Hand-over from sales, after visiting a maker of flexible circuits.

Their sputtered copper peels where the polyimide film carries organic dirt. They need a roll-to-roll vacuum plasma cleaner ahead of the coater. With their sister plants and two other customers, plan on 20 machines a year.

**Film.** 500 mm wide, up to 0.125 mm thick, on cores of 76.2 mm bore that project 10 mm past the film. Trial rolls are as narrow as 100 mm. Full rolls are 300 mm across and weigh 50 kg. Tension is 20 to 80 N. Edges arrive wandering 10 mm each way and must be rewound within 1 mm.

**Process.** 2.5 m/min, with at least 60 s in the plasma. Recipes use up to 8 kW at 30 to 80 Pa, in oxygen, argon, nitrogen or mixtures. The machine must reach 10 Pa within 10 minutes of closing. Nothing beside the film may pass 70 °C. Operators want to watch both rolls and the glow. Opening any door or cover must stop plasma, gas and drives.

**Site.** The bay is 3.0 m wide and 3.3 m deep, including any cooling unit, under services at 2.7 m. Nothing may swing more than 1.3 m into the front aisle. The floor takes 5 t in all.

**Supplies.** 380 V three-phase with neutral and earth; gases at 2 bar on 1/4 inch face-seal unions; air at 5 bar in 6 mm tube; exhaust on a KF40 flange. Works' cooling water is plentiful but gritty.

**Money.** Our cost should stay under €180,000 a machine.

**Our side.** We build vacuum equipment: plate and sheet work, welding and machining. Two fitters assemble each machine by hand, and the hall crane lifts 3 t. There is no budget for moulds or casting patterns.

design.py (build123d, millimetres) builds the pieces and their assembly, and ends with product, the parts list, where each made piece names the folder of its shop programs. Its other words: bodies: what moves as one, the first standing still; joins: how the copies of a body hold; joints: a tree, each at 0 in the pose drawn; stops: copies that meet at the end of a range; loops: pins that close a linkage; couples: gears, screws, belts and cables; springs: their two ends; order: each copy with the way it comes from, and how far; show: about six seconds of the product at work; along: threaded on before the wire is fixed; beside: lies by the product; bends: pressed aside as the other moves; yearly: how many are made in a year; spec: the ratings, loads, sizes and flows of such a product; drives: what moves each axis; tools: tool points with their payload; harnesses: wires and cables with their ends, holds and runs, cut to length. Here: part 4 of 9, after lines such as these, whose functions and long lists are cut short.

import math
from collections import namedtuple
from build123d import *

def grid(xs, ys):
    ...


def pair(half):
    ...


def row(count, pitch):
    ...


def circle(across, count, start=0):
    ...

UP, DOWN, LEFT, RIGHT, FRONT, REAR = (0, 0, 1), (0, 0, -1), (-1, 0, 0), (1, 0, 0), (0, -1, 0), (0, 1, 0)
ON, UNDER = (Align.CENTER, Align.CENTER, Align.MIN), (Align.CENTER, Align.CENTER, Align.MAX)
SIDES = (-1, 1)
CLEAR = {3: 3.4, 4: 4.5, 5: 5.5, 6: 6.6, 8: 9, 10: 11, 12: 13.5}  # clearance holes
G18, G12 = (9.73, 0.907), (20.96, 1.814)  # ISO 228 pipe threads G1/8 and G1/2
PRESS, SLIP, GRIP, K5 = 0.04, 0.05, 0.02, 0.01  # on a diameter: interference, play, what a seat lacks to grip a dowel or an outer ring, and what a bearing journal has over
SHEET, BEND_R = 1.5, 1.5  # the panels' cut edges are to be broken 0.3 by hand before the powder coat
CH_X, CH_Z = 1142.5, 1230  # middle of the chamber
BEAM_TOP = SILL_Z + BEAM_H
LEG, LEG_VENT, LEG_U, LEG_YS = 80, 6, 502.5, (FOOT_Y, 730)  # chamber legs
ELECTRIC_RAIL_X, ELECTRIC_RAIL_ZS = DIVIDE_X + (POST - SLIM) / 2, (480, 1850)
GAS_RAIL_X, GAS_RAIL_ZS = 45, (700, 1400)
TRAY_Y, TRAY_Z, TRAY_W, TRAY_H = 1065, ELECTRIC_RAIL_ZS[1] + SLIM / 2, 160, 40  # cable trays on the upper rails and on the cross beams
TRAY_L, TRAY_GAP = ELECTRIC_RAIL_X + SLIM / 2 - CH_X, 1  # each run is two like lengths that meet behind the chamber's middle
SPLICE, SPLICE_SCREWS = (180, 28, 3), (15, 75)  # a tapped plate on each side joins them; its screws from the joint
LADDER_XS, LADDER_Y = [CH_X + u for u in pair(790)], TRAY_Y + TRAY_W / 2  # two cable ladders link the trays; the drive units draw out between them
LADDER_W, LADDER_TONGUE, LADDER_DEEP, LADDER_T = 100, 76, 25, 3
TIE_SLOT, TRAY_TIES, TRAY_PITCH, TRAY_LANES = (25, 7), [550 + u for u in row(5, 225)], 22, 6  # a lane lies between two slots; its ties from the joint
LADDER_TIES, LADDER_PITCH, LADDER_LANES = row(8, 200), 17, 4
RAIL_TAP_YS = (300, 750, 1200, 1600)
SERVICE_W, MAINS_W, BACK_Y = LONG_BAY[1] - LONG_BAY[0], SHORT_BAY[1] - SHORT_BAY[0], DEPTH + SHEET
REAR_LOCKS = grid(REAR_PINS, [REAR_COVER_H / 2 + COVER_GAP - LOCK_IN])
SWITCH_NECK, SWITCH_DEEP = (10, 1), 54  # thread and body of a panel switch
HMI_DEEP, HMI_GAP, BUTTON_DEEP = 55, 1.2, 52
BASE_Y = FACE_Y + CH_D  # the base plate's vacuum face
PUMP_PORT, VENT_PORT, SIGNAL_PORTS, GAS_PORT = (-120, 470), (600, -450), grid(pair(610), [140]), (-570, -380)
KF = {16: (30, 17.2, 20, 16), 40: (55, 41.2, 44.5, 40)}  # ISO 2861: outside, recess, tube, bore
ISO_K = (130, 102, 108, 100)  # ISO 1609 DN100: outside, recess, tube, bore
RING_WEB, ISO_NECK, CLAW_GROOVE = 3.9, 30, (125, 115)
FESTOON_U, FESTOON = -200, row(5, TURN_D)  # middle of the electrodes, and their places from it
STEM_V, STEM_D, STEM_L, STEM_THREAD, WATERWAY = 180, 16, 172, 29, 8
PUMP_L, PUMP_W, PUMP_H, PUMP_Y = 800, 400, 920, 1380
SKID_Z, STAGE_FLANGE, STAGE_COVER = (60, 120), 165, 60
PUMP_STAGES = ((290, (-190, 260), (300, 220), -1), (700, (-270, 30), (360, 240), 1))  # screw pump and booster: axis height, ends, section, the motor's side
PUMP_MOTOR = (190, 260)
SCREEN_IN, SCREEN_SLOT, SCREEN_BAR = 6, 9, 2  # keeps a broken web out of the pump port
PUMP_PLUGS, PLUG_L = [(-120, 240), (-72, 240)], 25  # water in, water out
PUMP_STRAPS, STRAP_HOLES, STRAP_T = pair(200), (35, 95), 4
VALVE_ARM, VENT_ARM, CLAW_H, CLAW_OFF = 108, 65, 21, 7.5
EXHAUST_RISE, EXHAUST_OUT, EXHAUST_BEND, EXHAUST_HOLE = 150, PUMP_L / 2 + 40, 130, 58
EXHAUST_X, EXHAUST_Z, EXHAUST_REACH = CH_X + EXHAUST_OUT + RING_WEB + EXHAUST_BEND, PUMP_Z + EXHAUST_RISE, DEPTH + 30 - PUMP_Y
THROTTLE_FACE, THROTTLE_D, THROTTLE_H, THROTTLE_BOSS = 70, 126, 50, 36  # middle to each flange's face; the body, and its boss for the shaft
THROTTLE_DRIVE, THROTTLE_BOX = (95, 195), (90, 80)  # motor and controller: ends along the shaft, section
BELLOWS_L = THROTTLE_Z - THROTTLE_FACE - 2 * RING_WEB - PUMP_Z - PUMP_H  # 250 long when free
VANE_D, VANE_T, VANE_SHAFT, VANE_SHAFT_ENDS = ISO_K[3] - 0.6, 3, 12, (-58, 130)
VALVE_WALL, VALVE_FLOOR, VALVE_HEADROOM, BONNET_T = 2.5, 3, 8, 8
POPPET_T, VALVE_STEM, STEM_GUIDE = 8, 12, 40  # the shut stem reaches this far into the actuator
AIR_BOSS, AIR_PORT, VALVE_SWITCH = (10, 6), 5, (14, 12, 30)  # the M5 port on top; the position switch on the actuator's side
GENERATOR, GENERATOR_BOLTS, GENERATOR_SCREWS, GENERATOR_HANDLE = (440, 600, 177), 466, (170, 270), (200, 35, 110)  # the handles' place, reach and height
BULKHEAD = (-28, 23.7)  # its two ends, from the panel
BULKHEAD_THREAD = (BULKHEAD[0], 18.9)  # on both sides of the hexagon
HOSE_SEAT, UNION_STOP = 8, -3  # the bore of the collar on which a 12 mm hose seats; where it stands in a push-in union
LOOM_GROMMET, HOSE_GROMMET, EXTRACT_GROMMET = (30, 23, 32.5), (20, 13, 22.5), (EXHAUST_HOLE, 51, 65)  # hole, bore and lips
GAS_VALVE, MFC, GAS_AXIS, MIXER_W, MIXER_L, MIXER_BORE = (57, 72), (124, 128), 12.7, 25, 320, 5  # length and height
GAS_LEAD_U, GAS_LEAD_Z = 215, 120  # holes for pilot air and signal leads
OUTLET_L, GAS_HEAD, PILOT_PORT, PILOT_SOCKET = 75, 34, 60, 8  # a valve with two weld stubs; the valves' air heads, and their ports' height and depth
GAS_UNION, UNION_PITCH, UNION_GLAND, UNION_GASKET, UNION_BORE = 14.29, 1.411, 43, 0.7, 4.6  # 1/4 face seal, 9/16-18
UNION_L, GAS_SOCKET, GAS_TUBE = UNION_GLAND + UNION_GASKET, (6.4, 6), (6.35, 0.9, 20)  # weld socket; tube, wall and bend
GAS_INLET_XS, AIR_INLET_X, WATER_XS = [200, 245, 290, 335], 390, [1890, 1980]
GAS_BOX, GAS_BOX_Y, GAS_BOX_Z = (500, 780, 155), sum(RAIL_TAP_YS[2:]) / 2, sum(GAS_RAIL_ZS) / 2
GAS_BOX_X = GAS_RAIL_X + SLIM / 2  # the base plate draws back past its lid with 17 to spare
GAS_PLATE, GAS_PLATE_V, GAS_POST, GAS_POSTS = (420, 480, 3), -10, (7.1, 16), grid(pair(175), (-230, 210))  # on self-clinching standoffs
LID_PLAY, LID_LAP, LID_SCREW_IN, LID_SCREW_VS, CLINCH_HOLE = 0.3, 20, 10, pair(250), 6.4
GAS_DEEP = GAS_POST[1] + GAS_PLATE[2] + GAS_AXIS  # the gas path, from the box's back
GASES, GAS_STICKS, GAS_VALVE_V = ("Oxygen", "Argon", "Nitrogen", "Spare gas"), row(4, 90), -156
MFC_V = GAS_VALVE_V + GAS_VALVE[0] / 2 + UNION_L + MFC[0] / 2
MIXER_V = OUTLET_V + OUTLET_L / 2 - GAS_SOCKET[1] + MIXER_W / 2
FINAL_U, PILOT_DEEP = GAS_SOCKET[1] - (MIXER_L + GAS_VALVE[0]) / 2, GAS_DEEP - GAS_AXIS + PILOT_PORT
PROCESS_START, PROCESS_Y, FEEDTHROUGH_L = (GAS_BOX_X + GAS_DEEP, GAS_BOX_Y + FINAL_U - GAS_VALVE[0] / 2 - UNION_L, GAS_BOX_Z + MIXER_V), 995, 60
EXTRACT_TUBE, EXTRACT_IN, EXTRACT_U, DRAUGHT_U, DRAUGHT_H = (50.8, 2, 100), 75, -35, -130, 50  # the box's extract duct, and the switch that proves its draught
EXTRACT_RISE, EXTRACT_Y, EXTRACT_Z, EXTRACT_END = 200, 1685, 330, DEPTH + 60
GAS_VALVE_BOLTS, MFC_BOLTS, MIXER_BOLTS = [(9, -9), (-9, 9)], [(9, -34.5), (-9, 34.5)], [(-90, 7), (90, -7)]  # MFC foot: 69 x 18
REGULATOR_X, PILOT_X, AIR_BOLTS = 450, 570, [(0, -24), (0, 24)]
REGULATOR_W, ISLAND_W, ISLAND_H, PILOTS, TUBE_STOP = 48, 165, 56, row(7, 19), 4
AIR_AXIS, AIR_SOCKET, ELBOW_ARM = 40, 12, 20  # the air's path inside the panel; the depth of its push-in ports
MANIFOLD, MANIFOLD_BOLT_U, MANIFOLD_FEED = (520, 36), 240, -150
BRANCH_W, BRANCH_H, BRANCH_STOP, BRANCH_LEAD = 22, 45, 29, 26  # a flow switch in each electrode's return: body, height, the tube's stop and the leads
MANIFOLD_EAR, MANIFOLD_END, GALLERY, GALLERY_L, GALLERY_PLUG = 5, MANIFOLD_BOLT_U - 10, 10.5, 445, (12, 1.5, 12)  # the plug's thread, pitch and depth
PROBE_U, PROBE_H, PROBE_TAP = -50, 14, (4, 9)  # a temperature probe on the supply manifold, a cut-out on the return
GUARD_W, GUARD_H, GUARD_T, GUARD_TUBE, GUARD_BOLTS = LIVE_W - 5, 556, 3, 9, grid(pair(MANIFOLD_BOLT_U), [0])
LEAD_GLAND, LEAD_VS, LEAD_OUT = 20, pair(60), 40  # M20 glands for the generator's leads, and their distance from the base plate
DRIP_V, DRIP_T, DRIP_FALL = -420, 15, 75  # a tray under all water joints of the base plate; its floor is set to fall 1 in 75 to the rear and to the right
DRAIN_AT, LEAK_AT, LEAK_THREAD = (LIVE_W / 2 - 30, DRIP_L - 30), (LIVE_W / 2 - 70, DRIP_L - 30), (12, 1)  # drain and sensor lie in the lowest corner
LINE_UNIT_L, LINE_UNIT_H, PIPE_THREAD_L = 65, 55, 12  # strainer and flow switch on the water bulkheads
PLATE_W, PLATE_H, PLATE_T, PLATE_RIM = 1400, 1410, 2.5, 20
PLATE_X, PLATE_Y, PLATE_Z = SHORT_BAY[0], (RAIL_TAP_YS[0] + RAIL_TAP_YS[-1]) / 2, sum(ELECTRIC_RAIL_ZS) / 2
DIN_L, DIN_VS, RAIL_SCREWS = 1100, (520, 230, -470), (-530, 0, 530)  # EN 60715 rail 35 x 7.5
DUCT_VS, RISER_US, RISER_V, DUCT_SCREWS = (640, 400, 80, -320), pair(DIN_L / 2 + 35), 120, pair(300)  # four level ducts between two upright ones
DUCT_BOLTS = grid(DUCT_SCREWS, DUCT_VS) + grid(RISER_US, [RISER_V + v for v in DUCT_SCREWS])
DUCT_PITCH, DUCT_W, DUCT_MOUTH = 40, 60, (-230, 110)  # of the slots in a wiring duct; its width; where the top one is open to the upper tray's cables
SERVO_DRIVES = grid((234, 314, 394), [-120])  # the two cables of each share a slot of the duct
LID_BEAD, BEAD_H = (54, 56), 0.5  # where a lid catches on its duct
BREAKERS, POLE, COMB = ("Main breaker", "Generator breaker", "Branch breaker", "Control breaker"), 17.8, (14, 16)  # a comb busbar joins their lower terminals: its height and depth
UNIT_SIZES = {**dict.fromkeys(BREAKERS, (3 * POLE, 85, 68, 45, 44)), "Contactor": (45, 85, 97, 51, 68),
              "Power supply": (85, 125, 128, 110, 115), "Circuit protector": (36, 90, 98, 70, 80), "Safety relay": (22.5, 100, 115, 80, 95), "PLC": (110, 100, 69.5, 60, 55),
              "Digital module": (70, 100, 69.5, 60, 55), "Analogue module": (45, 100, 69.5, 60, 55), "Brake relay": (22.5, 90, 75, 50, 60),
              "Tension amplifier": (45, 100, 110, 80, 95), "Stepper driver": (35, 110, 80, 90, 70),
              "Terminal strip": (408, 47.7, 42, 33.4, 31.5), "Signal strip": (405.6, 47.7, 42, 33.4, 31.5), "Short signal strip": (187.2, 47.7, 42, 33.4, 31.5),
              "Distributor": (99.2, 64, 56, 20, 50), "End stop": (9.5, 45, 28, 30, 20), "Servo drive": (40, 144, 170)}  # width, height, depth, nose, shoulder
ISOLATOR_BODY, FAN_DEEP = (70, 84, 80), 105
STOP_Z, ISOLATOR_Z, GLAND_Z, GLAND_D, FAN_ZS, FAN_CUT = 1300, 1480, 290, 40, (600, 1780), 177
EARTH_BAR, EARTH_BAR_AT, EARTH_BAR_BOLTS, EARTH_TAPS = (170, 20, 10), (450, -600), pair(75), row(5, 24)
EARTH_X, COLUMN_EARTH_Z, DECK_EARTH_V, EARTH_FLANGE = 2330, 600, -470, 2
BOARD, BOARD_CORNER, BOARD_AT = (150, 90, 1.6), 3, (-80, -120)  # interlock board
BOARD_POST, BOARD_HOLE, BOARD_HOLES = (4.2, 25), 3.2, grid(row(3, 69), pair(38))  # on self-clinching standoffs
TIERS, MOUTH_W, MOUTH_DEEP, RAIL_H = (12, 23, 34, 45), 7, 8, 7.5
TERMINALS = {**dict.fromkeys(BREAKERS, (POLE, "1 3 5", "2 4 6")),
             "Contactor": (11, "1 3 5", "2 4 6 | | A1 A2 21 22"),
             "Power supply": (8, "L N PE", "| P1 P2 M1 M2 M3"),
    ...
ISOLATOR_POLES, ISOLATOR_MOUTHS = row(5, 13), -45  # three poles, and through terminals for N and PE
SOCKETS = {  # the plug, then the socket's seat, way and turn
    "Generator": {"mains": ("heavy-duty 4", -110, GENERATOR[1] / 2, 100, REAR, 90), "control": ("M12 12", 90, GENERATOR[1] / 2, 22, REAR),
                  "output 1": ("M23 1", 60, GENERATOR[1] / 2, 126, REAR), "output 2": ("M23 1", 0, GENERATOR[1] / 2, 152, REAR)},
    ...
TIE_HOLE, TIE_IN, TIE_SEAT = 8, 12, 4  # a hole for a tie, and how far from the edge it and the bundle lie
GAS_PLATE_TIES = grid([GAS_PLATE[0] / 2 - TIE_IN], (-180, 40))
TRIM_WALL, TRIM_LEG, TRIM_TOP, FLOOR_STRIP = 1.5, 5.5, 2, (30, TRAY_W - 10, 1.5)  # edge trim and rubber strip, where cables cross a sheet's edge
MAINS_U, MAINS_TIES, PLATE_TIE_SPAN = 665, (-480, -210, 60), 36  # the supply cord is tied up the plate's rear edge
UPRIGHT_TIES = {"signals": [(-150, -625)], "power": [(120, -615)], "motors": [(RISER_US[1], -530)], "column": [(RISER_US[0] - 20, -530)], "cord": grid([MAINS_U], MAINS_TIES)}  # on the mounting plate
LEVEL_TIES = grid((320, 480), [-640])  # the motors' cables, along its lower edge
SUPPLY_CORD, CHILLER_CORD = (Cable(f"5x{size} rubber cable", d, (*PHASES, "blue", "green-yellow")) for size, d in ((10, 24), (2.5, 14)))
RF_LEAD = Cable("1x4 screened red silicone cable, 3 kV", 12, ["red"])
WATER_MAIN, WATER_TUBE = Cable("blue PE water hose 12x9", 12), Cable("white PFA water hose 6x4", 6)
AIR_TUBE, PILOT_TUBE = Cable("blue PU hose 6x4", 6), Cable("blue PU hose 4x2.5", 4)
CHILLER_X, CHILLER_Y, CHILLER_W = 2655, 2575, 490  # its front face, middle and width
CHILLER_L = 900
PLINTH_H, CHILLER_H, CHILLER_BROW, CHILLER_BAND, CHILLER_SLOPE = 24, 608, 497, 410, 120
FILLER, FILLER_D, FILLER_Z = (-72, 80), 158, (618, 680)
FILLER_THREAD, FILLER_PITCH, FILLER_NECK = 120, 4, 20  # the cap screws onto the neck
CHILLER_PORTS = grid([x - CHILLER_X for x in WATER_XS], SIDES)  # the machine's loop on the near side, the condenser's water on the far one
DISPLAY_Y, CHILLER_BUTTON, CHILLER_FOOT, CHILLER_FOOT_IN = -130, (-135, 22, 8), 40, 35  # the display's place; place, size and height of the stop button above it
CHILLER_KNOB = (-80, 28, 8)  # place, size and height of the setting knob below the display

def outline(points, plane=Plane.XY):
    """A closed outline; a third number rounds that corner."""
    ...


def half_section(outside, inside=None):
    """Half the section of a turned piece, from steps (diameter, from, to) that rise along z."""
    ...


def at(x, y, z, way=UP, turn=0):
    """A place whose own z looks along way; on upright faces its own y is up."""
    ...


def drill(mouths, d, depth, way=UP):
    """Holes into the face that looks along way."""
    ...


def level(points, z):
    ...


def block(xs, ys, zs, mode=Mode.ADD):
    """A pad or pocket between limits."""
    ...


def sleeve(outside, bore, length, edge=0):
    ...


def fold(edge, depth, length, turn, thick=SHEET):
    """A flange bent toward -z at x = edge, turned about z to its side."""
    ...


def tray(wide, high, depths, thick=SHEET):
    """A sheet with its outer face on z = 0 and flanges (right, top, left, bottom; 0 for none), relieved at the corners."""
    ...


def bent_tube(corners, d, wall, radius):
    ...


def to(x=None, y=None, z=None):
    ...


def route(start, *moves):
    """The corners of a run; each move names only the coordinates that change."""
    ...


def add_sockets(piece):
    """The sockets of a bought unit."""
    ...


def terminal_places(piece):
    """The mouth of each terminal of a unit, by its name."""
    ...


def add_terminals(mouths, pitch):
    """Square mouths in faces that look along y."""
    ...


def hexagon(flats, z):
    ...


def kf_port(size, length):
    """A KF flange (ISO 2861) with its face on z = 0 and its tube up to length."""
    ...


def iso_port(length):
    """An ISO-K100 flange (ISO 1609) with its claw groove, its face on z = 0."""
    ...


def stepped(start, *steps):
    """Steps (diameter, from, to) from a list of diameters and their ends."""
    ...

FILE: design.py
# ---------------------------------------------------------------- Vacuum line

def make_port_screen():
    radius = ISO_K[3] / 2 - 0.1
    with BuildPart() as screen:
        with BuildSketch():
            Circle(radius)
            for y in row(8, SCREEN_SLOT + SCREEN_BAR):
                with Locations((0, y)):
                    SlotCenterToCenter(round(2 * math.sqrt((radius - 3 - SCREEN_SLOT / 2) ** 2 - y ** 2)), SCREEN_SLOT, mode=Mode.SUBTRACT)
        extrude(amount=SHEET)
    return screen.part


def pump_stage(length, wide, high):
    """The ribbed casing of two rotors along x, between bearing cover and gear case, with a finned motor beyond."""
    (motor, motor_l), end = PUMP_MOTOR, length / 2 + STAGE_COVER
    with BuildPart() as stage:
        for x, long, more in [(0, 2 * end, -24), *[(x, 8, 0) for x in row(5, length / 6)], *[(x, 30, 10) for x in row(2, length)]]:
            with BuildSketch(Plane.YZ.offset(x)):
                SlotOverall(wide + more, high + more)
            extrude(amount=long / 2, both=True)
        revolve(outline([(end, 0), (end, motor / 2), (end + 20, motor / 2), (end + 20, motor / 2 - 14), (end + motor_l - 60, motor / 2 - 14),
                         (end + motor_l - 60, motor / 2), (end + motor_l, motor / 2, 20), (end + motor_l, 0)]), Axis.X)
        with Locations(at(end + 20, 0, 0, RIGHT)):
            with PolarLocations(motor / 2 - 10, 20):
                Box(16, 5, motor_l - 80, align=ON)
        block((end + 40, end + 180), pair(60), (motor / 2 - 45, motor / 2 + 55))  # inverter
    return stage.part


def make_dry_pump():
    """A lobe booster stands on the inlet of a screw pump; the skid carries their silencer and water block."""
    (screw_z, screw_ends, *_), (booster_z, booster_ends, *_) = PUMP_STAGES
    exhaust, inlet, seam = kf_port(40, 41), iso_port(PUMP_H - booster_z - 100), (screw_z + booster_z) / 2
    with BuildPart() as pump:
        block(pair(PUMP_L / 2), pair(PUMP_W / 2), SKID_Z)
        block((screw_ends[1] + STAGE_COVER - 5, PUMP_L / 2), pair(PUMP_W / 2 - 30), (SKID_Z[1], screw_z - 10))
        fillet(pump.edges().filter_by(Axis.Z), 12)
        for x in screw_ends:
            block((x - 12, x + 12), pair(110), (SKID_Z[1], screw_z))  # feet
        block([booster_ends[1] + x for x in pair(12)], pair(80), (screw_z, booster_z))  # saddle under the booster's gear case
        for z, (start, end), section, side in PUMP_STAGES:
            stage = pump_stage(end - start, *section)
            with Locations(at((start + end) / 2, 0, z, turn=90 - 90 * side)):
                add(stage)
        with Locations((PUMP_PORT[0], 0, seam)):
            Cylinder(ISO_K[2] / 2, booster_z - screw_z)
            Cylinder(STAGE_FLANGE / 2, 28)
        with Locations(at(EXHAUST_OUT, 0, EXHAUST_RISE, LEFT)):
            add(exhaust)
        with Locations(at(PUMP_PORT[0], 0, PUMP_H, DOWN)):
            add(inlet)
        with Locations(*[at(PUMP_L / 2, y, z, RIGHT) for y, z in PUMP_PLUGS]):
            Cylinder(9, PLUG_L, align=ON)
        add_sockets("Dry pump")
        with GridLocations(0.8 * PUMP_L, 0.7 * PUMP_W, 2, 2):
            with Locations((0, 0, 52)):
                Box(50, 44, 16)
            with Locations(at(0, 0, 25, FRONT)):
                Cylinder(25, 24)  # castors
        drill([(x, PUMP_W / 2, STRAP_HOLES[1]) for x in PUMP_STRAPS], 8, 16, REAR)
    return pump.part


def make_pump_strap():
    """Its foot's underside lies on z = 0, its upright's back on x = 0."""
    with BuildPart() as strap:
        block((-STRAP_HOLES[0] - 20, -2 * STRAP_T), pair(30), (-STRAP_T, 0))
        add(fold(0, STRAP_HOLES[1] + 20, 60, 0, STRAP_T))
        drill([(-STRAP_HOLES[0], 0, 0)], CLEAR[8], STRAP_T)
        drill([(0, 0, -STRAP_HOLES[1])], CLEAR[8], STRAP_T, RIGHT)
    return strap.part


def make_pump_bellows():
    end, folds = iso_port(ISO_NECK), [BELLOWS_L / 2 + z for z in row(11, 16)]
    with BuildPart() as hose:
        with Locations(at(0, 0, 0), at(0, 0, BELLOWS_L, DOWN)):
            add(end)
        revolve(half_section([(ISO_K[2], ISO_NECK, BELLOWS_L - ISO_NECK)], [(ISO_K[3], ISO_NECK, BELLOWS_L - ISO_NECK)]), Axis.Z)
        for z in folds:
            revolve(outline([(52, z - 4), (61.5, z - 4, 3.5), (61.5, z + 4, 3.5), (52, z + 4)], Plane.XZ), Axis.Z)
    return hose.part


def make_exhaust_hose():
    end = kf_port(40, 20)
    with BuildPart() as hose:
        with BuildLine() as path:
            FilletPolyline((20, 0), (EXHAUST_BEND, 0), (EXHAUST_BEND, EXHAUST_REACH - 20), radius=100)
        with BuildSketch(Plane.YZ.offset(20)):
            Circle(KF[40][2] / 2)
            Circle(KF[40][3] / 2, mode=Mode.SUBTRACT)
        sweep(path=path.line)
        with Locations(at(0, 0, 0, RIGHT), at(EXHAUST_BEND, EXHAUST_REACH, 0, FRONT)):
            add(end)
    return hose.part


def make_centring_ring(lip, bore, seat):
    with BuildPart() as ring:
        revolve(half_section([(lip, -4, -RING_WEB / 2), (seat, *pair(RING_WEB / 2)), (lip, RING_WEB / 2, 4)], [(bore, -4, 4)]), Axis.Z)
    return ring.part


def make_claw(hole=CLEAR[8]):
    """The flanges' rim touches x = 0, and z = 0 lies midway between them."""
    floor, rim = 10 + RING_WEB / 2, ISO_K[0] / 2
    section = [(-6.8, floor), (-3.2, floor), (-3.2, floor + 2.3), (0.1, floor + 2.3), (0.1, 1), (15.5, 1), (15.5, CLAW_H), (-6.8, CLAW_H)]
    with BuildPart() as claw:
        revolve(outline(section, Plane.XZ), Axis((-rim, 0, 0), UP))
        block((-10, 20), pair(12), (0, CLAW_H), Mode.INTERSECT)
        drill([(CLAW_OFF, 0, CLAW_H)], hole, CLAW_H)
    return claw.part


def make_kf_clamp_half(size, bolt=False):
    rim, bore = KF[size][0] / 2, KF[size][0] / 2 - 4
    flanks = [(r, 3 + RING_WEB / 2 + math.tan(math.radians(15)) * (rim - r)) for r in (bore, rim + 1)]
    with BuildPart() as clamp:
        revolve(outline([(bore, 8), *flanks, *[(r, -z) for r, z in flanks[::-1]], (bore, -8), (rim + 7.5, -8), (rim + 7.5, 8)], Plane.XZ), Axis.Z, 180)
        block((rim + 3, rim + 21.5), (0, 9), pair(8))
        block((-rim - 17.5, -rim - 3), (0, 5), pair(8))  # hinge
        if bolt:
            with Locations(at(rim + 15.5, 9, 0, REAR)):
                Cylinder(5, 9, align=ON)
            block((rim + 14, rim + 17), (13, 23), pair(13))  # wing nut
    return clamp.part


def make_port_unit(size, neck, head, high):
    with BuildPart() as unit:
        add(kf_port(size, neck))
        revolve(half_section([(head, neck, high - 8), (16, high - 8, high)]), Axis.Z)
    return unit.part


def make_signal_feedthrough(size, neck, head, high):
    with BuildPart() as unit:
        add(kf_port(size, neck))
        revolve(half_section([(head, neck, high)]), Axis.Z)
        add_sockets("Signal feedthrough")
    return unit.part


# ---------------------------------------------------------------- Throttle, a bought unit: the gas flows along z

def make_throttle_body():
    port = iso_port(THROTTLE_FACE)
    with BuildPart() as body:
        with Locations(at(0, 0, -THROTTLE_FACE), at(0, 0, THROTTLE_FACE, DOWN)):
            add(port)
        Cylinder(THROTTLE_D / 2, THROTTLE_H)
        with Locations(at(0, 0, 0, RIGHT)):
            Cylinder(THROTTLE_BOSS / 2, THROTTLE_DRIVE[0], align=ON)
        Cylinder(ISO_K[3] / 2, THROTTLE_H, mode=Mode.SUBTRACT)
        drill([(THROTTLE_DRIVE[0], 0, 0)], VANE_SHAFT + 2 * SLIP, THROTTLE_DRIVE[0] - VANE_SHAFT_ENDS[0] + SLIP, RIGHT)
    return body.part


def make_throttle_drive():
    start, (wide, high) = THROTTLE_DRIVE[0], THROTTLE_BOX
    with BuildPart() as case:
        block(THROTTLE_DRIVE, pair(wide / 2), pair(high / 2))
        fillet(case.edges().filter_by(Axis.X), 6)
        add_sockets("Throttle drive")
        drill([(start, 0, 0)], VANE_SHAFT + 2 * SLIP, VANE_SHAFT_ENDS[1] - start + SLIP, LEFT)
    return case.part


def make_throttle_vane():
    start, end = VANE_SHAFT_ENDS
    with BuildPart() as vane:
        Cylinder(VANE_D / 2, VANE_T)
        with Locations(at(start, 0, 0, RIGHT)):
            Cylinder(VANE_SHAFT / 2, end - start, align=ON)
    return vane.part


# ---------------------------------------------------------------- Angle valves, bought units: the side port looks along x

def valve_levels(valve):
    """The heights of the seat and of the body's top."""
    return valve.arm - valve.port[2] / 2, valve.arm + valve.port[2] / 2 + VALVE_HEADROOM


def make_valve_body(valve):
    (seat, top), bore = valve_levels(valve), valve.port[3]
    port = iso_port(valve.arm) if valve.port == ISO_K else kf_port(40, valve.arm)
    with BuildPart() as body:
        revolve(half_section([(valve.body, seat - VALVE_FLOOR, top)]), Axis.Z)
        for place in (at(0, 0, 0), at(valve.arm, 0, valve.arm, LEFT)):
            with Locations(place):
                add(port)
        revolve(half_section([(bore, 0, seat), (valve.body - 2 * VALVE_WALL, seat, top - VALVE_FLOOR), (VALVE_STEM + 2 * SLIP, top - VALVE_FLOOR, top)]), Axis.Z, mode=Mode.SUBTRACT)
        drill([(valve.arm, 0, valve.arm)], bore, valve.arm, RIGHT)
    return body.part


def make_valve_actuator(valve):
    top, (boss, rise), piece = valve_levels(valve)[1], AIR_BOSS, f"{valve.name} valve actuator"
    with BuildPart() as actuator:
        block(pair(valve.body / 2), pair(valve.body / 2), (top, top + BONNET_T))
        revolve(half_section(stepped(top, (valve.body - 2, valve.high - rise), (boss, valve.high))), Axis.Z)
        with Locations(SOCKETS[piece]["switch"][1:]):
            Box(*VALVE_SWITCH, align=UNDER)
        add_sockets(piece)
        drill([(0, 0, valve.high)], AIR_PORT, rise)
        drill([(0, 0, top)], VALVE_STEM + 2 * SLIP, STEM_GUIDE + valve.stroke, DOWN)
    return actuator.part


def make_valve_poppet(valve):
    seat, top = valve_levels(valve)
    with BuildPart() as poppet:
        revolve(half_section(stepped(seat, (valve.poppet, seat + POPPET_T), (VALVE_STEM, top + STEM_GUIDE))), Axis.Z)
    return poppet.part

# ---------------------------------------------------------------- Generator, water, gas and air

def make_generator():
    (wide, deep, high), (apart, reach, grip) = GENERATOR, GENERATOR_HANDLE
    with BuildPart() as case:
        Box(wide, deep, high, align=ON)
        Box(GENERATOR_BOLTS + 20, deep, 3, align=ON)
        drill(level(grid(row(2, GENERATOR_BOLTS), GENERATOR_SCREWS), 3), CLEAR[6], 3)
        drill([(x, -deep / 2, high / 2) for x in row(3, 135)], 115, 3, FRONT)  # fan grilles
        add_sockets("Generator")
        with Locations(*[at(x, deep / 2, high / 2, REAR) for x in pair(apart)]):
            Box(10, grip, reach, align=ON)
            Box(10, grip - 16, reach - 8, align=ON, mode=Mode.SUBTRACT)
    return case.part


def make_water_manifold():
    """Its back lies on z = 0; one G1/2 feed, and G1/8 ports for the five electrodes."""
    length, size = MANIFOLD
    with BuildPart() as bar:
        block(pair(length / 2), pair(size / 2), (0, MANIFOLD_EAR))
        block(pair(MANIFOLD_END), pair(size / 2), (0, size))
        for d, depth in ((GALLERY, GALLERY_L), GALLERY_PLUG[::2]):
            drill([(-MANIFOLD_END, 0, size / 2)], d, depth, LEFT)
        drill(level(grid(FESTOON, [0]), size), G18[0], size / 2)
        drill([(MANIFOLD_FEED, 0, size)], G12[0], size / 2 + 2)
        drill([(PROBE_U, 0, size)], *PROBE_TAP)
        drill(level(grid(pair(MANIFOLD_BOLT_U), [0]), MANIFOLD_EAR), CLEAR[6], MANIFOLD_EAR)
    return bar.part


def make_stud_sensor(flats):
    with BuildPart() as sensor:
        extrude(hexagon(flats, 0), 4)
        revolve(half_section([(4, -6, 0), (flats - 1, 0, PROBE_H)]), Axis.Z)
    return sensor.part


def make_fitting(d, flats, bore, screwed, high):
    with BuildPart() as fitting:
        extrude(hexagon(flats, 0), 8)
        revolve(half_section([(d, -screwed, 0), (flats - 1, 0, high)]), Axis.Z)
        revolve(half_section([(bore - 2, -screwed, TUBE_STOP - 1), (min(bore - 2, HOSE_SEAT), TUBE_STOP - 1, TUBE_STOP), (bore, TUBE_STOP, high)]), Axis.Z, mode=Mode.SUBTRACT)
    return fitting.part


def make_branch_switch():
    with BuildPart() as switch:
        extrude(hexagon(17, 0), 8)
        block(pair(BRANCH_W / 2), pair(BRANCH_W / 2), (8, BRANCH_H - 10))
        revolve(half_section([(G18[0], -6, 0), (13, 0, BRANCH_H)]), Axis.Z)
        revolve(half_section([(WATER_TUBE.d - 2, -6, BRANCH_STOP), (WATER_TUBE.d, BRANCH_STOP, BRANCH_H)]), Axis.Z, mode=Mode.SUBTRACT)
    return switch.part


def make_leak_sensor():
    """Screws into the drip tray from below; its prism stands on the floor."""
    rim = LEAK_THREAD[0] / 2
    with BuildPart() as sensor:
        extrude(hexagon(17, 0), 5)
        revolve(outline([(0, -DRIP_T - 4), (4, -DRIP_T), (rim, -DRIP_T), (rim, PROBE_H), (0, PROBE_H)], Plane.XZ), Axis.Z)
    return sensor.part


def make_lead_gland():
    with BuildPart() as gland:
        extrude(hexagon(24, 0), 5)
        extrude(hexagon(24, 9), 10)
        revolve(half_section([(LEAD_GLAND, -6, 24)]), Axis.Z)
        drill([(0, 0, 24)], RF_LEAD.d, 30)
    return gland.part


def make_bus_guard():
    """Shuts the two rib bays that hold the live stems; it insulates, and the water tubes pass through it bare."""
    with BuildPart() as guard:
        Box(GUARD_W, GUARD_H, GUARD_T, align=ON)
        fillet(guard.edges().filter_by(Axis.Z), 5)
        for d, points in ((GUARD_TUBE, grid(FESTOON, pair(STEM_V))), (CLEAR[6], GUARD_BOLTS)):
            drill(level(points, GUARD_T), d, GUARD_T)
    return guard.part


def make_grommet(hole, bore, lips, sheet):
    with BuildPart() as grommet:
        revolve(half_section([(lips, -sheet - 2, -sheet), (hole, -sheet, 0), (lips, 0, 2)], [(bore, -sheet - 2, 2)]), Axis.Z)
    return grommet.part


def make_bulkhead(d, flats, bore, seat=None):
    with BuildPart() as union:
        extrude(hexagon(flats, 0), 8)
        revolve(half_section([(d, *BULKHEAD_THREAD), (d - 2.1, BULKHEAD_THREAD[1], 23.3), (bore + 3.7, 23.3, BULKHEAD[1])]), Axis.Z)
        drill([(0, 0, 24)], bore, 52)
        if seat is not None:
            with Locations((0, 0, seat)):
                add(sleeve(bore, HOSE_SEAT, 1))
    return union.part


def make_line_unit(piece, head):
    """A body with a G1/2 socket at each end; water runs along z, and its head stands along y."""
    socket = PIPE_THREAD_L + 2
    with BuildPart() as unit:
        extrude(hexagon(27, 0), LINE_UNIT_L)
        with Locations(at(0, 0, LINE_UNIT_L / 2, REAR)):
            Cylinder(head / 2, LINE_UNIT_H, align=ON)
        add_sockets(piece)
        revolve(half_section([(G12[0], 0, socket), (13, socket, LINE_UNIT_L - socket), (G12[0], LINE_UNIT_L - socket, LINE_UNIT_L)]), Axis.Z, mode=Mode.SUBTRACT)
    return unit.part


def make_gas_box():
    wide, high, deep = GAS_BOX
    with BuildPart() as box:
        add(tray(wide, high, [deep] * 4))
        drill(level(grid(row(2, RAIL_TAP_YS[3] - RAIL_TAP_YS[2]), row(2, GAS_RAIL_ZS[1] - GAS_RAIL_ZS[0])), 0), CLEAR[6], SHEET)
        drill(level(GAS_POSTS, 0), GAS_POST[0], SHEET)
        drill([(u, -high / 2, -GAS_DEEP) for u in GAS_STICKS], LOOM_GROMMET[0], SHEET, FRONT)
        drill([(wide / 2, MIXER_V, -GAS_DEEP)], LOOM_GROMMET[0], SHEET, RIGHT)
        drill([(wide / 2, v, LID_SCREW_IN - deep) for v in LID_SCREW_VS], CLINCH_HOLE, wide, RIGHT)
        for u, d in ((EXTRACT_U, EXTRACT_TUBE[0] + 0.2), (DRAUGHT_U, SWITCH_NECK[0] + 0.3)):
            drill([(-u, high / 2, -EXTRACT_IN)], d, SHEET, REAR)
        for side, z in zip(SIDES, (PILOT_DEEP, GAS_LEAD_Z)):
            drill([(side * GAS_LEAD_U, side * high / 2, -z)], LOOM_GROMMET[0], SHEET, (0, side, 0))
    return box.part


def make_gas_box_lid():
    """Laps over the box; air sweeps from its slots past every joint to the extract duct."""
    wide, high = (size + 2 * (LID_PLAY + SHEET) for size in GAS_BOX[:2])
    with BuildPart() as lid:
        add(tray(wide, high, [LID_LAP] * 4))
        drill([(wide / 2, v, -SHEET - BEND_R - LID_SCREW_IN) for v in LID_SCREW_VS], CLEAR[5], wide, RIGHT)
        with BuildSketch():
            with Locations((0, 70 - high / 2)):
                with GridLocations(140, 20, 3, 2):
                    SlotOverall(100, 6)
        extrude(amount=-SHEET, mode=Mode.SUBTRACT)
    return lid.part


def make_gas_plate():
    """The valves stand on z = 0."""
    wide, high, thick = GAS_PLATE
    with BuildPart() as plate:
        with BuildSketch():
            with Locations((0, GAS_PLATE_V)):
                RectangleRounded(wide, high, 8)
        extrude(amount=-thick)
        drill(level(GAS_POSTS, 0), CLEAR[5], thick)
        for d, sticks, v, bolts in ((5, GAS_STICKS, GAS_VALVE_V, GAS_VALVE_BOLTS), (4, GAS_STICKS, MFC_V, MFC_BOLTS), (5, [0], MIXER_V, MIXER_BOLTS)):
            drill([(u + x, v + y, 0) for u in sticks for x, y in bolts], CLEAR[d], thick)
        drill([(FINAL_U + y, MIXER_V - x, 0) for x, y in GAS_VALVE_BOLTS], CLEAR[5], thick)
        drill(level(GAS_PLATE_TIES, 0), TIE_HOLE, thick)
    return plate.part


def make_clinch_nut():
    with BuildPart() as nut:
        revolve(half_section([(CLINCH_HOLE, -0.9, 0), (8.7, 0, 2)], [(5, -0.9, 2)]), Axis.Z)
    return nut.part


def make_seal_gland():
    with BuildPart() as gland:
        revolve(half_section([(12.2, 0, 5), (8.35, 5, 9), (GAS_TUBE[0], 9, UNION_GLAND)], [(UNION_BORE, 0, UNION_GLAND)]), Axis.Z)
    return gland.part


def make_seal_nut():
    with BuildPart() as nut:
        extrude(hexagon(19.05, -12.4), 20.6)
        revolve(half_section([(GAS_UNION, -12.4, 5), (8.75, 5, 8.2)]), Axis.Z, mode=Mode.SUBTRACT)
    return nut.part


def supply_route(gas):
    """From the gland on a bulkhead to the gland under its valve, in the cabinet's coordinates."""
    k = GASES.index(gas)
    return route((GAS_INLET_XS[-1 - k], BACK_Y + BULKHEAD[0] - UNION_L, EXHAUST_Z), to(y=GAS_BOX_Y + GAS_STICKS[k]), to(GAS_BOX_X + GAS_DEEP),
                 to(z=GAS_BOX_Z + GAS_VALVE_V - GAS_VALVE[0] / 2 - UNION_L))


def process_route():
    return route(PROCESS_START, to(y=PROCESS_Y), to(z=CH_Z + GAS_PORT[1]), to(CH_X + GAS_PORT[0]), to(y=BASE_Y + FEEDTHROUGH_L + UNION_L))


def extract_route():
    top = GAS_BOX_Z + GAS_BOX[1] / 2
    return route((GAS_BOX_X + EXTRACT_IN, GAS_BOX_Y + EXTRACT_U, top - SHEET), to(z=top + EXTRACT_RISE), to(y=EXTRACT_Y), to(z=EXTRACT_Z), to(y=EXTRACT_END))


def make_supply_line(gas):
    return bent_tube(supply_route(gas), *GAS_TUBE)


def make_process_line():
    return bent_tube(process_route(), *GAS_TUBE)


def make_extract_duct():
    return bent_tube(extract_route(), *EXTRACT_TUBE)


def make_draught_switch():
    with BuildPart() as switch:
        revolve(half_section([(SWITCH_NECK[0], -12, 0), (20, 0, 8), (58, 8, DRAUGHT_H - 8), (16, DRAUGHT_H - 8, DRAUGHT_H)], [(4, -12, 8), (0, 8, DRAUGHT_H)]), Axis.Z)
        add_sockets("Draught switch")
    return switch.part


def gas_unit(length, high, body, top, bolts, d, outlet=GAS_UNION, inlet=GAS_UNION):
    """A block with a face seal or a weld stub at each end; gas runs along y."""
    with BuildPart() as unit:
        Box(28.5, body, 25.4, align=ON)
        with Locations(at(0, 0, GAS_AXIS, REAR)):
            Cylinder(inlet / 2, length / 2, align=UNDER)
            Cylinder(outlet / 2, length / 2, align=ON)
        extrude(top.moved(Pos(0, 0, 25.4)), high - 25.4)
        drill([(0, length / 2, GAS_AXIS)], UNION_BORE, length, REAR)
        if bolts:
            drill(level(bolts, 0), d, 8, DOWN)
    return unit.part


def shut_off(length, bolts, inlet, ports):
    """A spring shuts its diaphragm; pilot air enters its head by push-in ports that are open to each other."""
    body = gas_unit(length, GAS_VALVE[1], 28.5, Circle(GAS_HEAD / 2), bolts, 5, GAS_TUBE[0], inlet)
    with BuildPart() as valve:
        add(body)
        for way, passage in zip(ports, (2.5, 2)):
            for d, depth in ((PILOT_TUBE.d, PILOT_SOCKET), (passage, GAS_HEAD / 2 + 2)):
                drill([(way[0] * GAS_HEAD / 2, way[1] * GAS_HEAD / 2, PILOT_PORT)], d, depth, way)
    return valve.part


def make_gas_valve():
    return shut_off(GAS_VALVE[0], GAS_VALVE_BOLTS, GAS_UNION, (FRONT, RIGHT))


def make_outlet_valve():
    return shut_off(OUTLET_L, [], GAS_TUBE[0], [RIGHT])


def make_final_valve():
    return shut_off(GAS_VALVE[0], GAS_VALVE_BOLTS, GAS_UNION, [REAR])


def make_flow_controller():
    body = gas_unit(*MFC, 80, Rectangle(28.5, 76), MFC_BOLTS, 4)
    with BuildPart() as meter:
        add(body)
        add_sockets("Flow controller")
    return meter.part


def make_gas_mixer():
    """Four inlets below meet in one drilling, which leaves at the front end."""
    inlets, outlet = [(u, -MIXER_W / 2, GAS_AXIS) for u in GAS_STICKS], [(-MIXER_L / 2, 0, GAS_AXIS)]
    with BuildPart() as bar:
        Box(MIXER_L, MIXER_W, MIXER_W, align=ON)
        for mouths, d, deep, way in ((outlet, MIXER_BORE, MIXER_L / 2 + GAS_STICKS[-1] + 3, LEFT), (inlets, MIXER_BORE - 1, MIXER_W / 2, FRONT)):
            drill(mouths, d, deep, way)
            drill(mouths, *GAS_SOCKET, way)
        drill(level(MIXER_BOLTS, 0), 5, 9, DOWN)
    return bar.part


def make_air_elbow():
    """Its stem, along -z, plugs into the bulkhead; the tube leaves along x."""
    d, mouth = AIR_TUBE.d, -BULKHEAD[0] - SHEET - AIR_AXIS
    with BuildPart() as elbow:
        revolve(half_section([(d, mouth - AIR_SOCKET, mouth), (13, mouth, 7)]), Axis.Z)
        with Locations(at(0, 0, 0, RIGHT)):
            Cylinder(6, ELBOW_ARM, align=ON)
        drill([(0, 0, mouth - AIR_SOCKET)], d - 2, AIR_SOCKET - mouth, DOWN)
        for size, depth in ((d, AIR_SOCKET), (d - 1, ELBOW_ARM + 3)):
            drill([(ELBOW_ARM, 0, 0)], size, depth, RIGHT)
    return elbow.part


def make_air_regulator():
    with BuildPart() as unit:
        block(pair(15), pair(32), (0, AIR_AXIS - 20))
        block(pair(REGULATOR_W / 2), pair(20), (AIR_AXIS - 20, AIR_AXIS + 20))
        with Locations(at(0, -88, AIR_AXIS, REAR)):
            Cylinder(17, 150, align=ON)  # bowl and knob
        with Locations((0, 0, AIR_AXIS + 20)):
            Cylinder(19, 18, align=ON)  # gauge
        drill(level(AIR_BOLTS, 0), 5, 8, DOWN)
        drill([(REGULATOR_W / 2, 0, AIR_AXIS)], AIR_TUBE.d - 2, REGULATOR_W, RIGHT)
        for side in SIDES:
            drill([(side * REGULATOR_W / 2, 0, AIR_AXIS)], AIR_TUBE.d, AIR_SOCKET, (side, 0, 0))
    return unit.part


def make_pilot_valves():
    with BuildPart() as island:
        Box(ISLAND_W, 70, 22, align=ON)
        with Locations(*grid(PILOTS, [0])):
            Box(17, 64, ISLAND_H, align=ON)
        block((-ISLAND_W / 2, 15 - ISLAND_W / 2), pair(20), (0, AIR_AXIS + 10))  # supply block
        drill([(-ISLAND_W / 2, 0, AIR_AXIS)], AIR_TUBE.d, AIR_SOCKET, LEFT)
        drill(level(grid(PILOTS, [20]), ISLAND_H), PILOT_TUBE.d, PILOT_SOCKET)
        drill(level(AIR_BOLTS, 0), 5, 8, DOWN)
        add_sockets("Pilot valves")
    return island.part


# ---------------------------------------------------------------- Electrical bay

def make_mounting_plate():
    with BuildPart() as plate:
        add(tray(PLATE_W, PLATE_H, [PLATE_RIM] * 4, PLATE_T))
        drill([(PLATE_Y - y, z - PLATE_Z, 0) for y, z in grid(RAIL_TAP_YS, ELECTRIC_RAIL_ZS)], CLEAR[6], PLATE_T)
        drill(level(grid(RAIL_SCREWS, DIN_VS) + DUCT_BOLTS + [(-u, v + y) for u, v in SERVO_DRIVES for y in pair(78)], 0), 4, PLATE_T)
        drill([(u - EARTH_BAR_AT[0], EARTH_BAR_AT[1], 0) for u in EARTH_BAR_BOLTS], CLEAR[6], PLATE_T)
        drill([(u - BOARD_AT[0], v + BOARD_AT[1], 0) for u, v in BOARD_HOLES], BOARD_POST[0], PLATE_T)
        drill([(x - u, v, 0) for ties in UPRIGHT_TIES.values() for u, v in ties for x in row(2, PLATE_TIE_SPAN)]
              + [(-u, v + y, 0) for u, v in LEVEL_TIES for y in row(2, PLATE_TIE_SPAN)], TIE_SLOT[1], PLATE_T)
    return plate.part


def make_cable_tray():
    """The joint lies on x = 0. It fits either way round: the slot at its end takes the screw of the left or the right rail."""
    length, rails = TRAY_L - TRAY_GAP / 2, (CH_X - GAS_RAIL_X, ELECTRIC_RAIL_X - CH_X)
    channel = tray(length, TRAY_W, (0, TRAY_H, 0, TRAY_H))
    with BuildPart() as trough:
        with Locations((TRAY_L - length / 2, 0)):
            add(channel)
        drill([(LEG_U, 0, 0)], CLEAR[5], SHEET)
        drill([(x, -TRAY_W / 2, -TRAY_H / 2) for x in (*SPLICE_SCREWS, LADDER_XS[1] - CH_X)], CLEAR[5], TRAY_W, FRONT)
        with BuildSketch():
            with Locations(*grid(TRAY_TIES, row(TRAY_LANES + 1, TRAY_PITCH))):
                SlotOverall(*TIE_SLOT)
            SlotCenterPoint((sum(rails) / 2, 0), (max(rails), 0), CLEAR[5])
        extrude(amount=-SHEET, mode=Mode.SUBTRACT)
    return trough.part


def splice_screws():
    return [(side * x, 0) for x in SPLICE_SCREWS for side in SIDES]


def make_tray_splice():
    with BuildPart() as plate:
        with BuildSketch():
            RectangleRounded(*SPLICE[:2], 4)
        extrude(amount=SPLICE[2])
        drill(level(splice_screws(), SPLICE[2]), 5, SPLICE[2])
    return plate.part


def make_cable_ladder():
    """Leads and hoses are tied to its back; its flanges end short of the trays."""
    rise = TRAY_Z - BEAM_TOP
    with BuildPart() as ladder:
        add(tray(LADDER_W, rise - TRAY_H - 20, (LADDER_DEEP, 0, LADDER_DEEP, 0), LADDER_T))
        block(pair(LADDER_TONGUE / 2), pair((rise + TRAY_H) / 2 - 2), (-LADDER_T, 0))
        drill(level(grid([0], row(2, rise)), 0), 5, LADDER_T)
        with BuildSketch():
            with Locations(*grid(row(LADDER_LANES + 1, LADDER_PITCH), LADDER_TIES)):
                SlotOverall(*TIE_SLOT, rotation=90)
        extrude(amount=-LADDER_T, mode=Mode.SUBTRACT)
    return ladder.part


def make_edge_trim(length, grip):
    """It is pushed on to an edge that lies along x, on z = 0."""
    half = [(grip / 2, 0), (grip / 2, -TRIM_LEG), (grip / 2 + TRIM_WALL, -TRIM_LEG), (grip / 2 + TRIM_WALL, TRIM_TOP, TRIM_TOP)]
    with BuildPart() as trim:
        extrude(outline(half + [(-y, *rest) for y, *rest in half[::-1]], Plane.YZ), length / 2, both=True)
    return trim.part


def make_floor_strip():
    with BuildPart() as strip:
        Box(*FLOOR_STRIP, align=ON)
    return strip.part


def make_din_rail():
    half = [(13.5, 0), (13.5, 6.5), (17.5, 6.5), (17.5, 7.5), (12.5, 7.5), (12.5, 1)]
    with BuildPart() as rail:
        extrude(outline(half + [(-y, z) for y, z in half[::-1]], Plane.YZ), DIN_L / 2, both=True)
        drill(level(grid(RAIL_SCREWS, [0]), 1), CLEAR[4], 1)
    return rail.part


def make_wiring_duct():
    with BuildPart() as duct:
        Box(DIN_L, 60, 60, align=ON)
        block(pair(DIN_L / 2), pair(28), (2, 60), Mode.SUBTRACT)
        for side in SIDES:
            block(pair(DIN_L / 2), (side * (30 - BEAD_H), side * 30), LID_BEAD, Mode.SUBTRACT)
        with Locations(*level(grid(row(27, DUCT_PITCH), [0]), 12)):
            Box(14, 60, 48, align=ON, mode=Mode.SUBTRACT)
        drill(level(grid(DUCT_SCREWS, [0]), 2), CLEAR[4], 2)
    return duct.part


def make_riser_duct():
    """Two fingers are broken out of each side, down to the floor, where a level duct meets it."""
    with BuildPart() as duct:
        add(make_wiring_duct())
        with Locations(*[(v - RISER_V, 0, 2) for v in DUCT_VS]):
            Box(2 * DUCT_PITCH, DUCT_W, DUCT_W, align=ON, mode=Mode.SUBTRACT)
    return duct.part


def make_entry_duct():
    """The fingers of its upper side are broken out where the upper tray's cables come in."""
    with BuildPart() as duct:
        add(make_wiring_duct())
        block(DUCT_MOUTH, (0, DUCT_W / 2), (2, DUCT_W), Mode.SUBTRACT)
    return duct.part


def make_duct_lid():
    with BuildPart() as lid:
        block(pair(DIN_L / 2), pair(31.5), (LID_BEAD[0], 61.5))
        block(pair(DIN_L / 2), pair(30), (LID_BEAD[1], 60), Mode.SUBTRACT)
        block(pair(DIN_L / 2), pair(30 - BEAD_H), LID_BEAD, Mode.SUBTRACT)
    return lid.part


def make_earth_bar():
    with BuildPart() as bar:
        Box(*EARTH_BAR, align=ON)
        for d, us in ((6, EARTH_TAPS), (CLEAR[6], EARTH_BAR_BOLTS)):
            drill(level(grid(us, [0]), EARTH_BAR[2]), d, EARTH_BAR[2])
    return bar.part


def make_interlock_board():
    with BuildPart() as board:
        with BuildSketch():
            RectangleRounded(*BOARD[:2], BOARD_CORNER)
        extrude(amount=BOARD[2])
        drill(level(BOARD_HOLES, BOARD[2]), BOARD_HOLE, BOARD[2])
    return board.part


def make_rail_unit(piece):
    """Clips over an EN 60715 rail whose face lies on z = 0."""
    wide, high, deep, nose, shoulder = UNIT_SIZES[piece]
    with BuildPart() as unit:
        block(pair(wide / 2), pair(high / 2), (-5.5, shoulder))
        block(pair(wide / 2), pair(nose / 2), (shoulder, deep))
        block(pair(wide / 2), pair(16), (-5.5, 0), Mode.SUBTRACT)
        block(pair(wide / 2), pair(17.5), (-1, 0), Mode.SUBTRACT)
        if piece in TERMINALS:
            add_terminals(terminal_places(piece).values(), TERMINALS[piece][0])
        add_sockets(piece)
    return unit.part


def make_comb_busbar():
    """Three insulated bars in turn; their pins stand along y."""
    pins, (high, deep) = row(15, POLE), COMB
    with BuildPart() as comb:
        block(pair(pins[-1] + POLE / 2), (-high, 0), pair(deep / 2))
        with Locations(*grid(pins, [MOUTH_DEEP / 2])):
            Box(MOUTH_W, MOUTH_DEEP, MOUTH_W)
    return comb.part


def make_servo_drive():
    with BuildPart() as drive:
        Box(40, 168, 3, align=ON)
        Box(*UNIT_SIZES["Servo drive"], align=ON)
        drill(level(grid([0], pair(78)), 3), 5, 3)
        add_terminals(terminal_places("Servo drive").values(), TERMINALS["Servo drive"][0])
        add_sockets("Servo drive")
    return drive.part


def make_emergency_stop():
    with BuildPart() as body:
        revolve(half_section([(20, -BUTTON_DEEP, -16), (22, -16, 0), (29.5, 0, 11)]), Axis.Z)
    return body.part


def make_emergency_head():
    with BuildPart() as head:
        revolve(outline([(0, 11), (10, 11), (10, 20), (20, 20), (20, 39, 8), (0, 39)], Plane.XZ), Axis.Z)
    return head.part


def make_isolator_handle():
    with BuildPart() as handle:
        Box(64, 64, 8, align=ON)
        revolve(half_section([(22, -16, 0), (52, 0, 18)]), Axis.Z)
        Box(12, 56, 36, align=ON)
    return handle.part


def make_isolator():
    with BuildPart() as switch:
        block(pair(ISOLATOR_BODY[0] / 2), pair(ISOLATOR_BODY[1] / 2), (-ISOLATOR_BODY[2], -SHEET))
        drill([(0, 0, 0)], 22, 18)
        add_terminals(level(grid(ISOLATOR_POLES, pair(ISOLATOR_BODY[1] / 2)), ISOLATOR_MOUTHS), ISOLATOR_POLES[1] - ISOLATOR_POLES[0])
    return switch.part


def make_filter(back):
    with BuildPart() as unit:
        Box(204, 204, 24, align=ON)
        Box(FAN_CUT - 0.2, FAN_CUT - 0.2, back, align=UNDER)
        with Locations(*level(grid([0], pair(50)), -SHEET)):
            Box(FAN_CUT + 1.4, 20, 4, align=UNDER)  # snap hooks
        with Locations(*level(grid([0], row(9, 20)), 24)):
            Box(180, 12, 8, align=UNDER, mode=Mode.SUBTRACT)
    return unit.part


def make_mains_gland():
    with BuildPart() as gland:
        extrude(hexagon(45, 0), 8.6)
        extrude(hexagon(45, 14), 16)
        revolve(half_section([(GLAND_D, -9, 36)]), Axis.Z)
        drill([(0, 0, 36)], SUPPLY_CORD.d, 45)
    return gland.part


# ---------------------------------------------------------------- Chiller: its front lies on x = 0

def chiller_slope(share, y):
    """A place on the sloping panel, this share of the way up it."""
    rise = CHILLER_H - CHILLER_BROW
    return Location(Plane((-share * CHILLER_SLOPE, y, CHILLER_BROW + share * rise), REAR, (rise, 0, CHILLER_SLOPE)))

def make_chiller_cabinet():
    side = [(-CHILLER_L, PLINTH_H), (0, PLINTH_H), (0, CHILLER_BROW), (-CHILLER_SLOPE, CHILLER_H), (-CHILLER_L, CHILLER_H)]
    with BuildPart() as case:
        extrude(outline(side, Plane.XZ), CHILLER_W / 2, both=True)
        fillet(case.edges().filter_by_position(Axis.Z, PLINTH_H + 1, CHILLER_H), 8)
        with Locations((*FILLER, CHILLER_BROW - 5)):
            Cone(100, FILLER_D / 2 - 2, FILLER_Z[0] - CHILLER_BROW + 5, align=ON)  # filler neck
        with Locations((*FILLER, FILLER_Z[0])):
            Cylinder(FILLER_THREAD / 2, FILLER_NECK, align=ON)
        block((0, 50), pair(CHILLER_W), (0, FILLER_Z[0]), Mode.SUBTRACT)
        with Locations(*[(0, 0, 205 + band + slot) for band in row(4, 84) for slot in row(5, 12)]):
            Box(16, CHILLER_W - 60, 7, mode=Mode.SUBTRACT)  # four bands of louvres
        with Locations(*[at(x, side * CHILLER_W / 2, EXHAUST_Z, (0, side, 0)) for x, side in CHILLER_PORTS]):
            Cylinder(G12[0] / 2, PLUG_L, align=ON)
        with Locations((CHILLER_BUTTON[0], DISPLAY_Y, CHILLER_H)):
            Cylinder(CHILLER_BUTTON[1] / 2, CHILLER_BUTTON[2], align=ON)
        with Locations(chiller_slope(0.35, CHILLER_KNOB[0])):
            Cylinder(CHILLER_KNOB[1] / 2, 2 * CHILLER_KNOB[2])
    return case.part


def make_chiller_plinth():
    with BuildPart() as plinth:
        block((12 - CHILLER_L, -12), pair(CHILLER_W / 2 - 12), (PLINTH_H / 3, PLINTH_H))
        with Locations(*grid((CHILLER_FOOT_IN - CHILLER_L, -CHILLER_FOOT_IN), pair(CHILLER_W / 2 - CHILLER_FOOT_IN))):
            Cylinder(CHILLER_FOOT / 2, PLINTH_H, align=ON)
    return plinth.part


def make_chiller_cap():
    rim, high = FILLER_D / 2, FILLER_Z[1] - FILLER_Z[0]
    with BuildPart() as cap:
        revolve(outline([(0, 0), (rim, 0), (rim - 4, high - 18, 8), (12, high), (0, high)], Plane.XZ), Axis.Z)
        drill(level(circle(FILLER_D + 6, 18, 10), high), 16, high - 5)
        Cylinder(FILLER_THREAD / 2, FILLER_NECK, align=ON, mode=Mode.SUBTRACT)
    return cap.part


def make_chiller_fascia():
    with BuildPart() as band:
        block((0, 2), pair(CHILLER_W / 2 - 10), (CHILLER_BAND, CHILLER_BROW - 5))
    return band.part


def make_chiller_level_glass():
    with BuildPart() as glass:
        block((2, 6), (FILLER[1] - 18, FILLER[1] + 18), (CHILLER_BAND - 15, CHILLER_BROW))
    return glass.part


def make_chiller_display():
    with BuildPart() as display:
        with BuildSketch():
            RectangleRounded(110, 55, 8)
        extrude(amount=3)
    return display.part


# ---------------------------------------------------------------- Layout: the place, body and joins of each copy, and its step of assembly

PLACES, BODIES, JOINS, EARTHS, BRIDGES = {}, {"frame": []}, [], {}, {}
JOINTS, STOPS, SPRINGS, COUPLES, DRIVES, BENDS, HARNESSES, BUS_BOLTS = ([] for _ in range(8))
Earth = namedtuple("Earth", "copy place close")  # what a ring terminal lies on; its place, with the wire along x; the step that fastens it


def put(piece, places, body="frame"):
    """Places copies of a piece and gives their names."""
    places = places if isinstance(places, list) else [places]
    known = PLACES.setdefault(piece, [])
    names = [f"{piece}-{len(known) + k + 1}" for k in range(len(places))]
    known += places
    BODIES.setdefault(body, []).extend(names)
    return names


def copies(piece, shape):
    return [place * shape for place in PLACES[piece]]


def on(place, points, z=0, way=UP):
    """Places at points of a placed piece."""
    return [place * at(x, y, z, way) for x, y in points]


def join(how, these, those):
    """Joins each of these to its fellow among those, or all to one."""
    JOINS.extend([a, b, how] for a, b in zip(these, those * len(these)))


def step(names, way, travel):
    return {"put": names, "from": list(way), "travel": travel}


def singly(names, way, travel):
    return [step([name], way, travel) for name in names]


def past(piece, places, axis, way, travel):
    """Screws round a unit come in from the side, then along their holes."""
    outs = [(p.position - axis.position) - Vector(way) * (p.position - axis.position).dot(Vector(way)) for p in places]
    return [{"put": [name], "path": [list(Vector(way) * travel), list(out.normalized() * 20), list(Vector(way) * 400)]} for name, out in zip(put(piece, places), outs)]


def group(name, steps, way, travel):
    return [{"group": name, "steps": steps}, step(["@" + name], way, travel)]


def hinge(name, place, axis, parent="frame", **more):
    JOINTS.append({"name": name, "type": "hinge", "on": parent, "moves": name, "at": list(place.position), "axis": list(axis), **more})


def bearing(size, place, inner_body, outer_body):
    return put(f"Bearing {size} inner", place, inner_body), put(f"Bearing {size} outer", place, outer_body)


def lock_places(place, points):
    """Each lock's own x points at the frame member that carries its strike."""
    return [place * at(u, v, 0, turn=90 if points is REAR_LOCKS else 180 * (u < 0)) for u, v in points]


def earth_point(name, copy, point, way, turn=-90, stud=False):
    """The bare seat of a ring terminal: under a screw in copy, or under the nut of a stud that is welded to it."""
    place, steps = at(*point, way, turn), []
    if stud:
        steps.append(step(put("Earth stud", place), way, 15))
        join("weld", [copy], steps[0]["put"])
        (copy,), place = steps[0]["put"], place * Pos(0, 0, EARTH_FLANGE)
    EARTHS[name] = Earth(copy, place, step(put("Flange nut M6" if stud else "Screw M6x8", place), way, 20))
    return steps


def tie_bridges(name, host, points, way, along):
    """A row of bridges that stand along way on a face of the frame."""
    BRIDGES[name] = put("Tie bridge", [Location(Plane(point, along, Vector(along).cross(Vector(way)))) for point in points])
    join("weld", BRIDGES[name], host)
    return step(BRIDGES[name], way, 30)
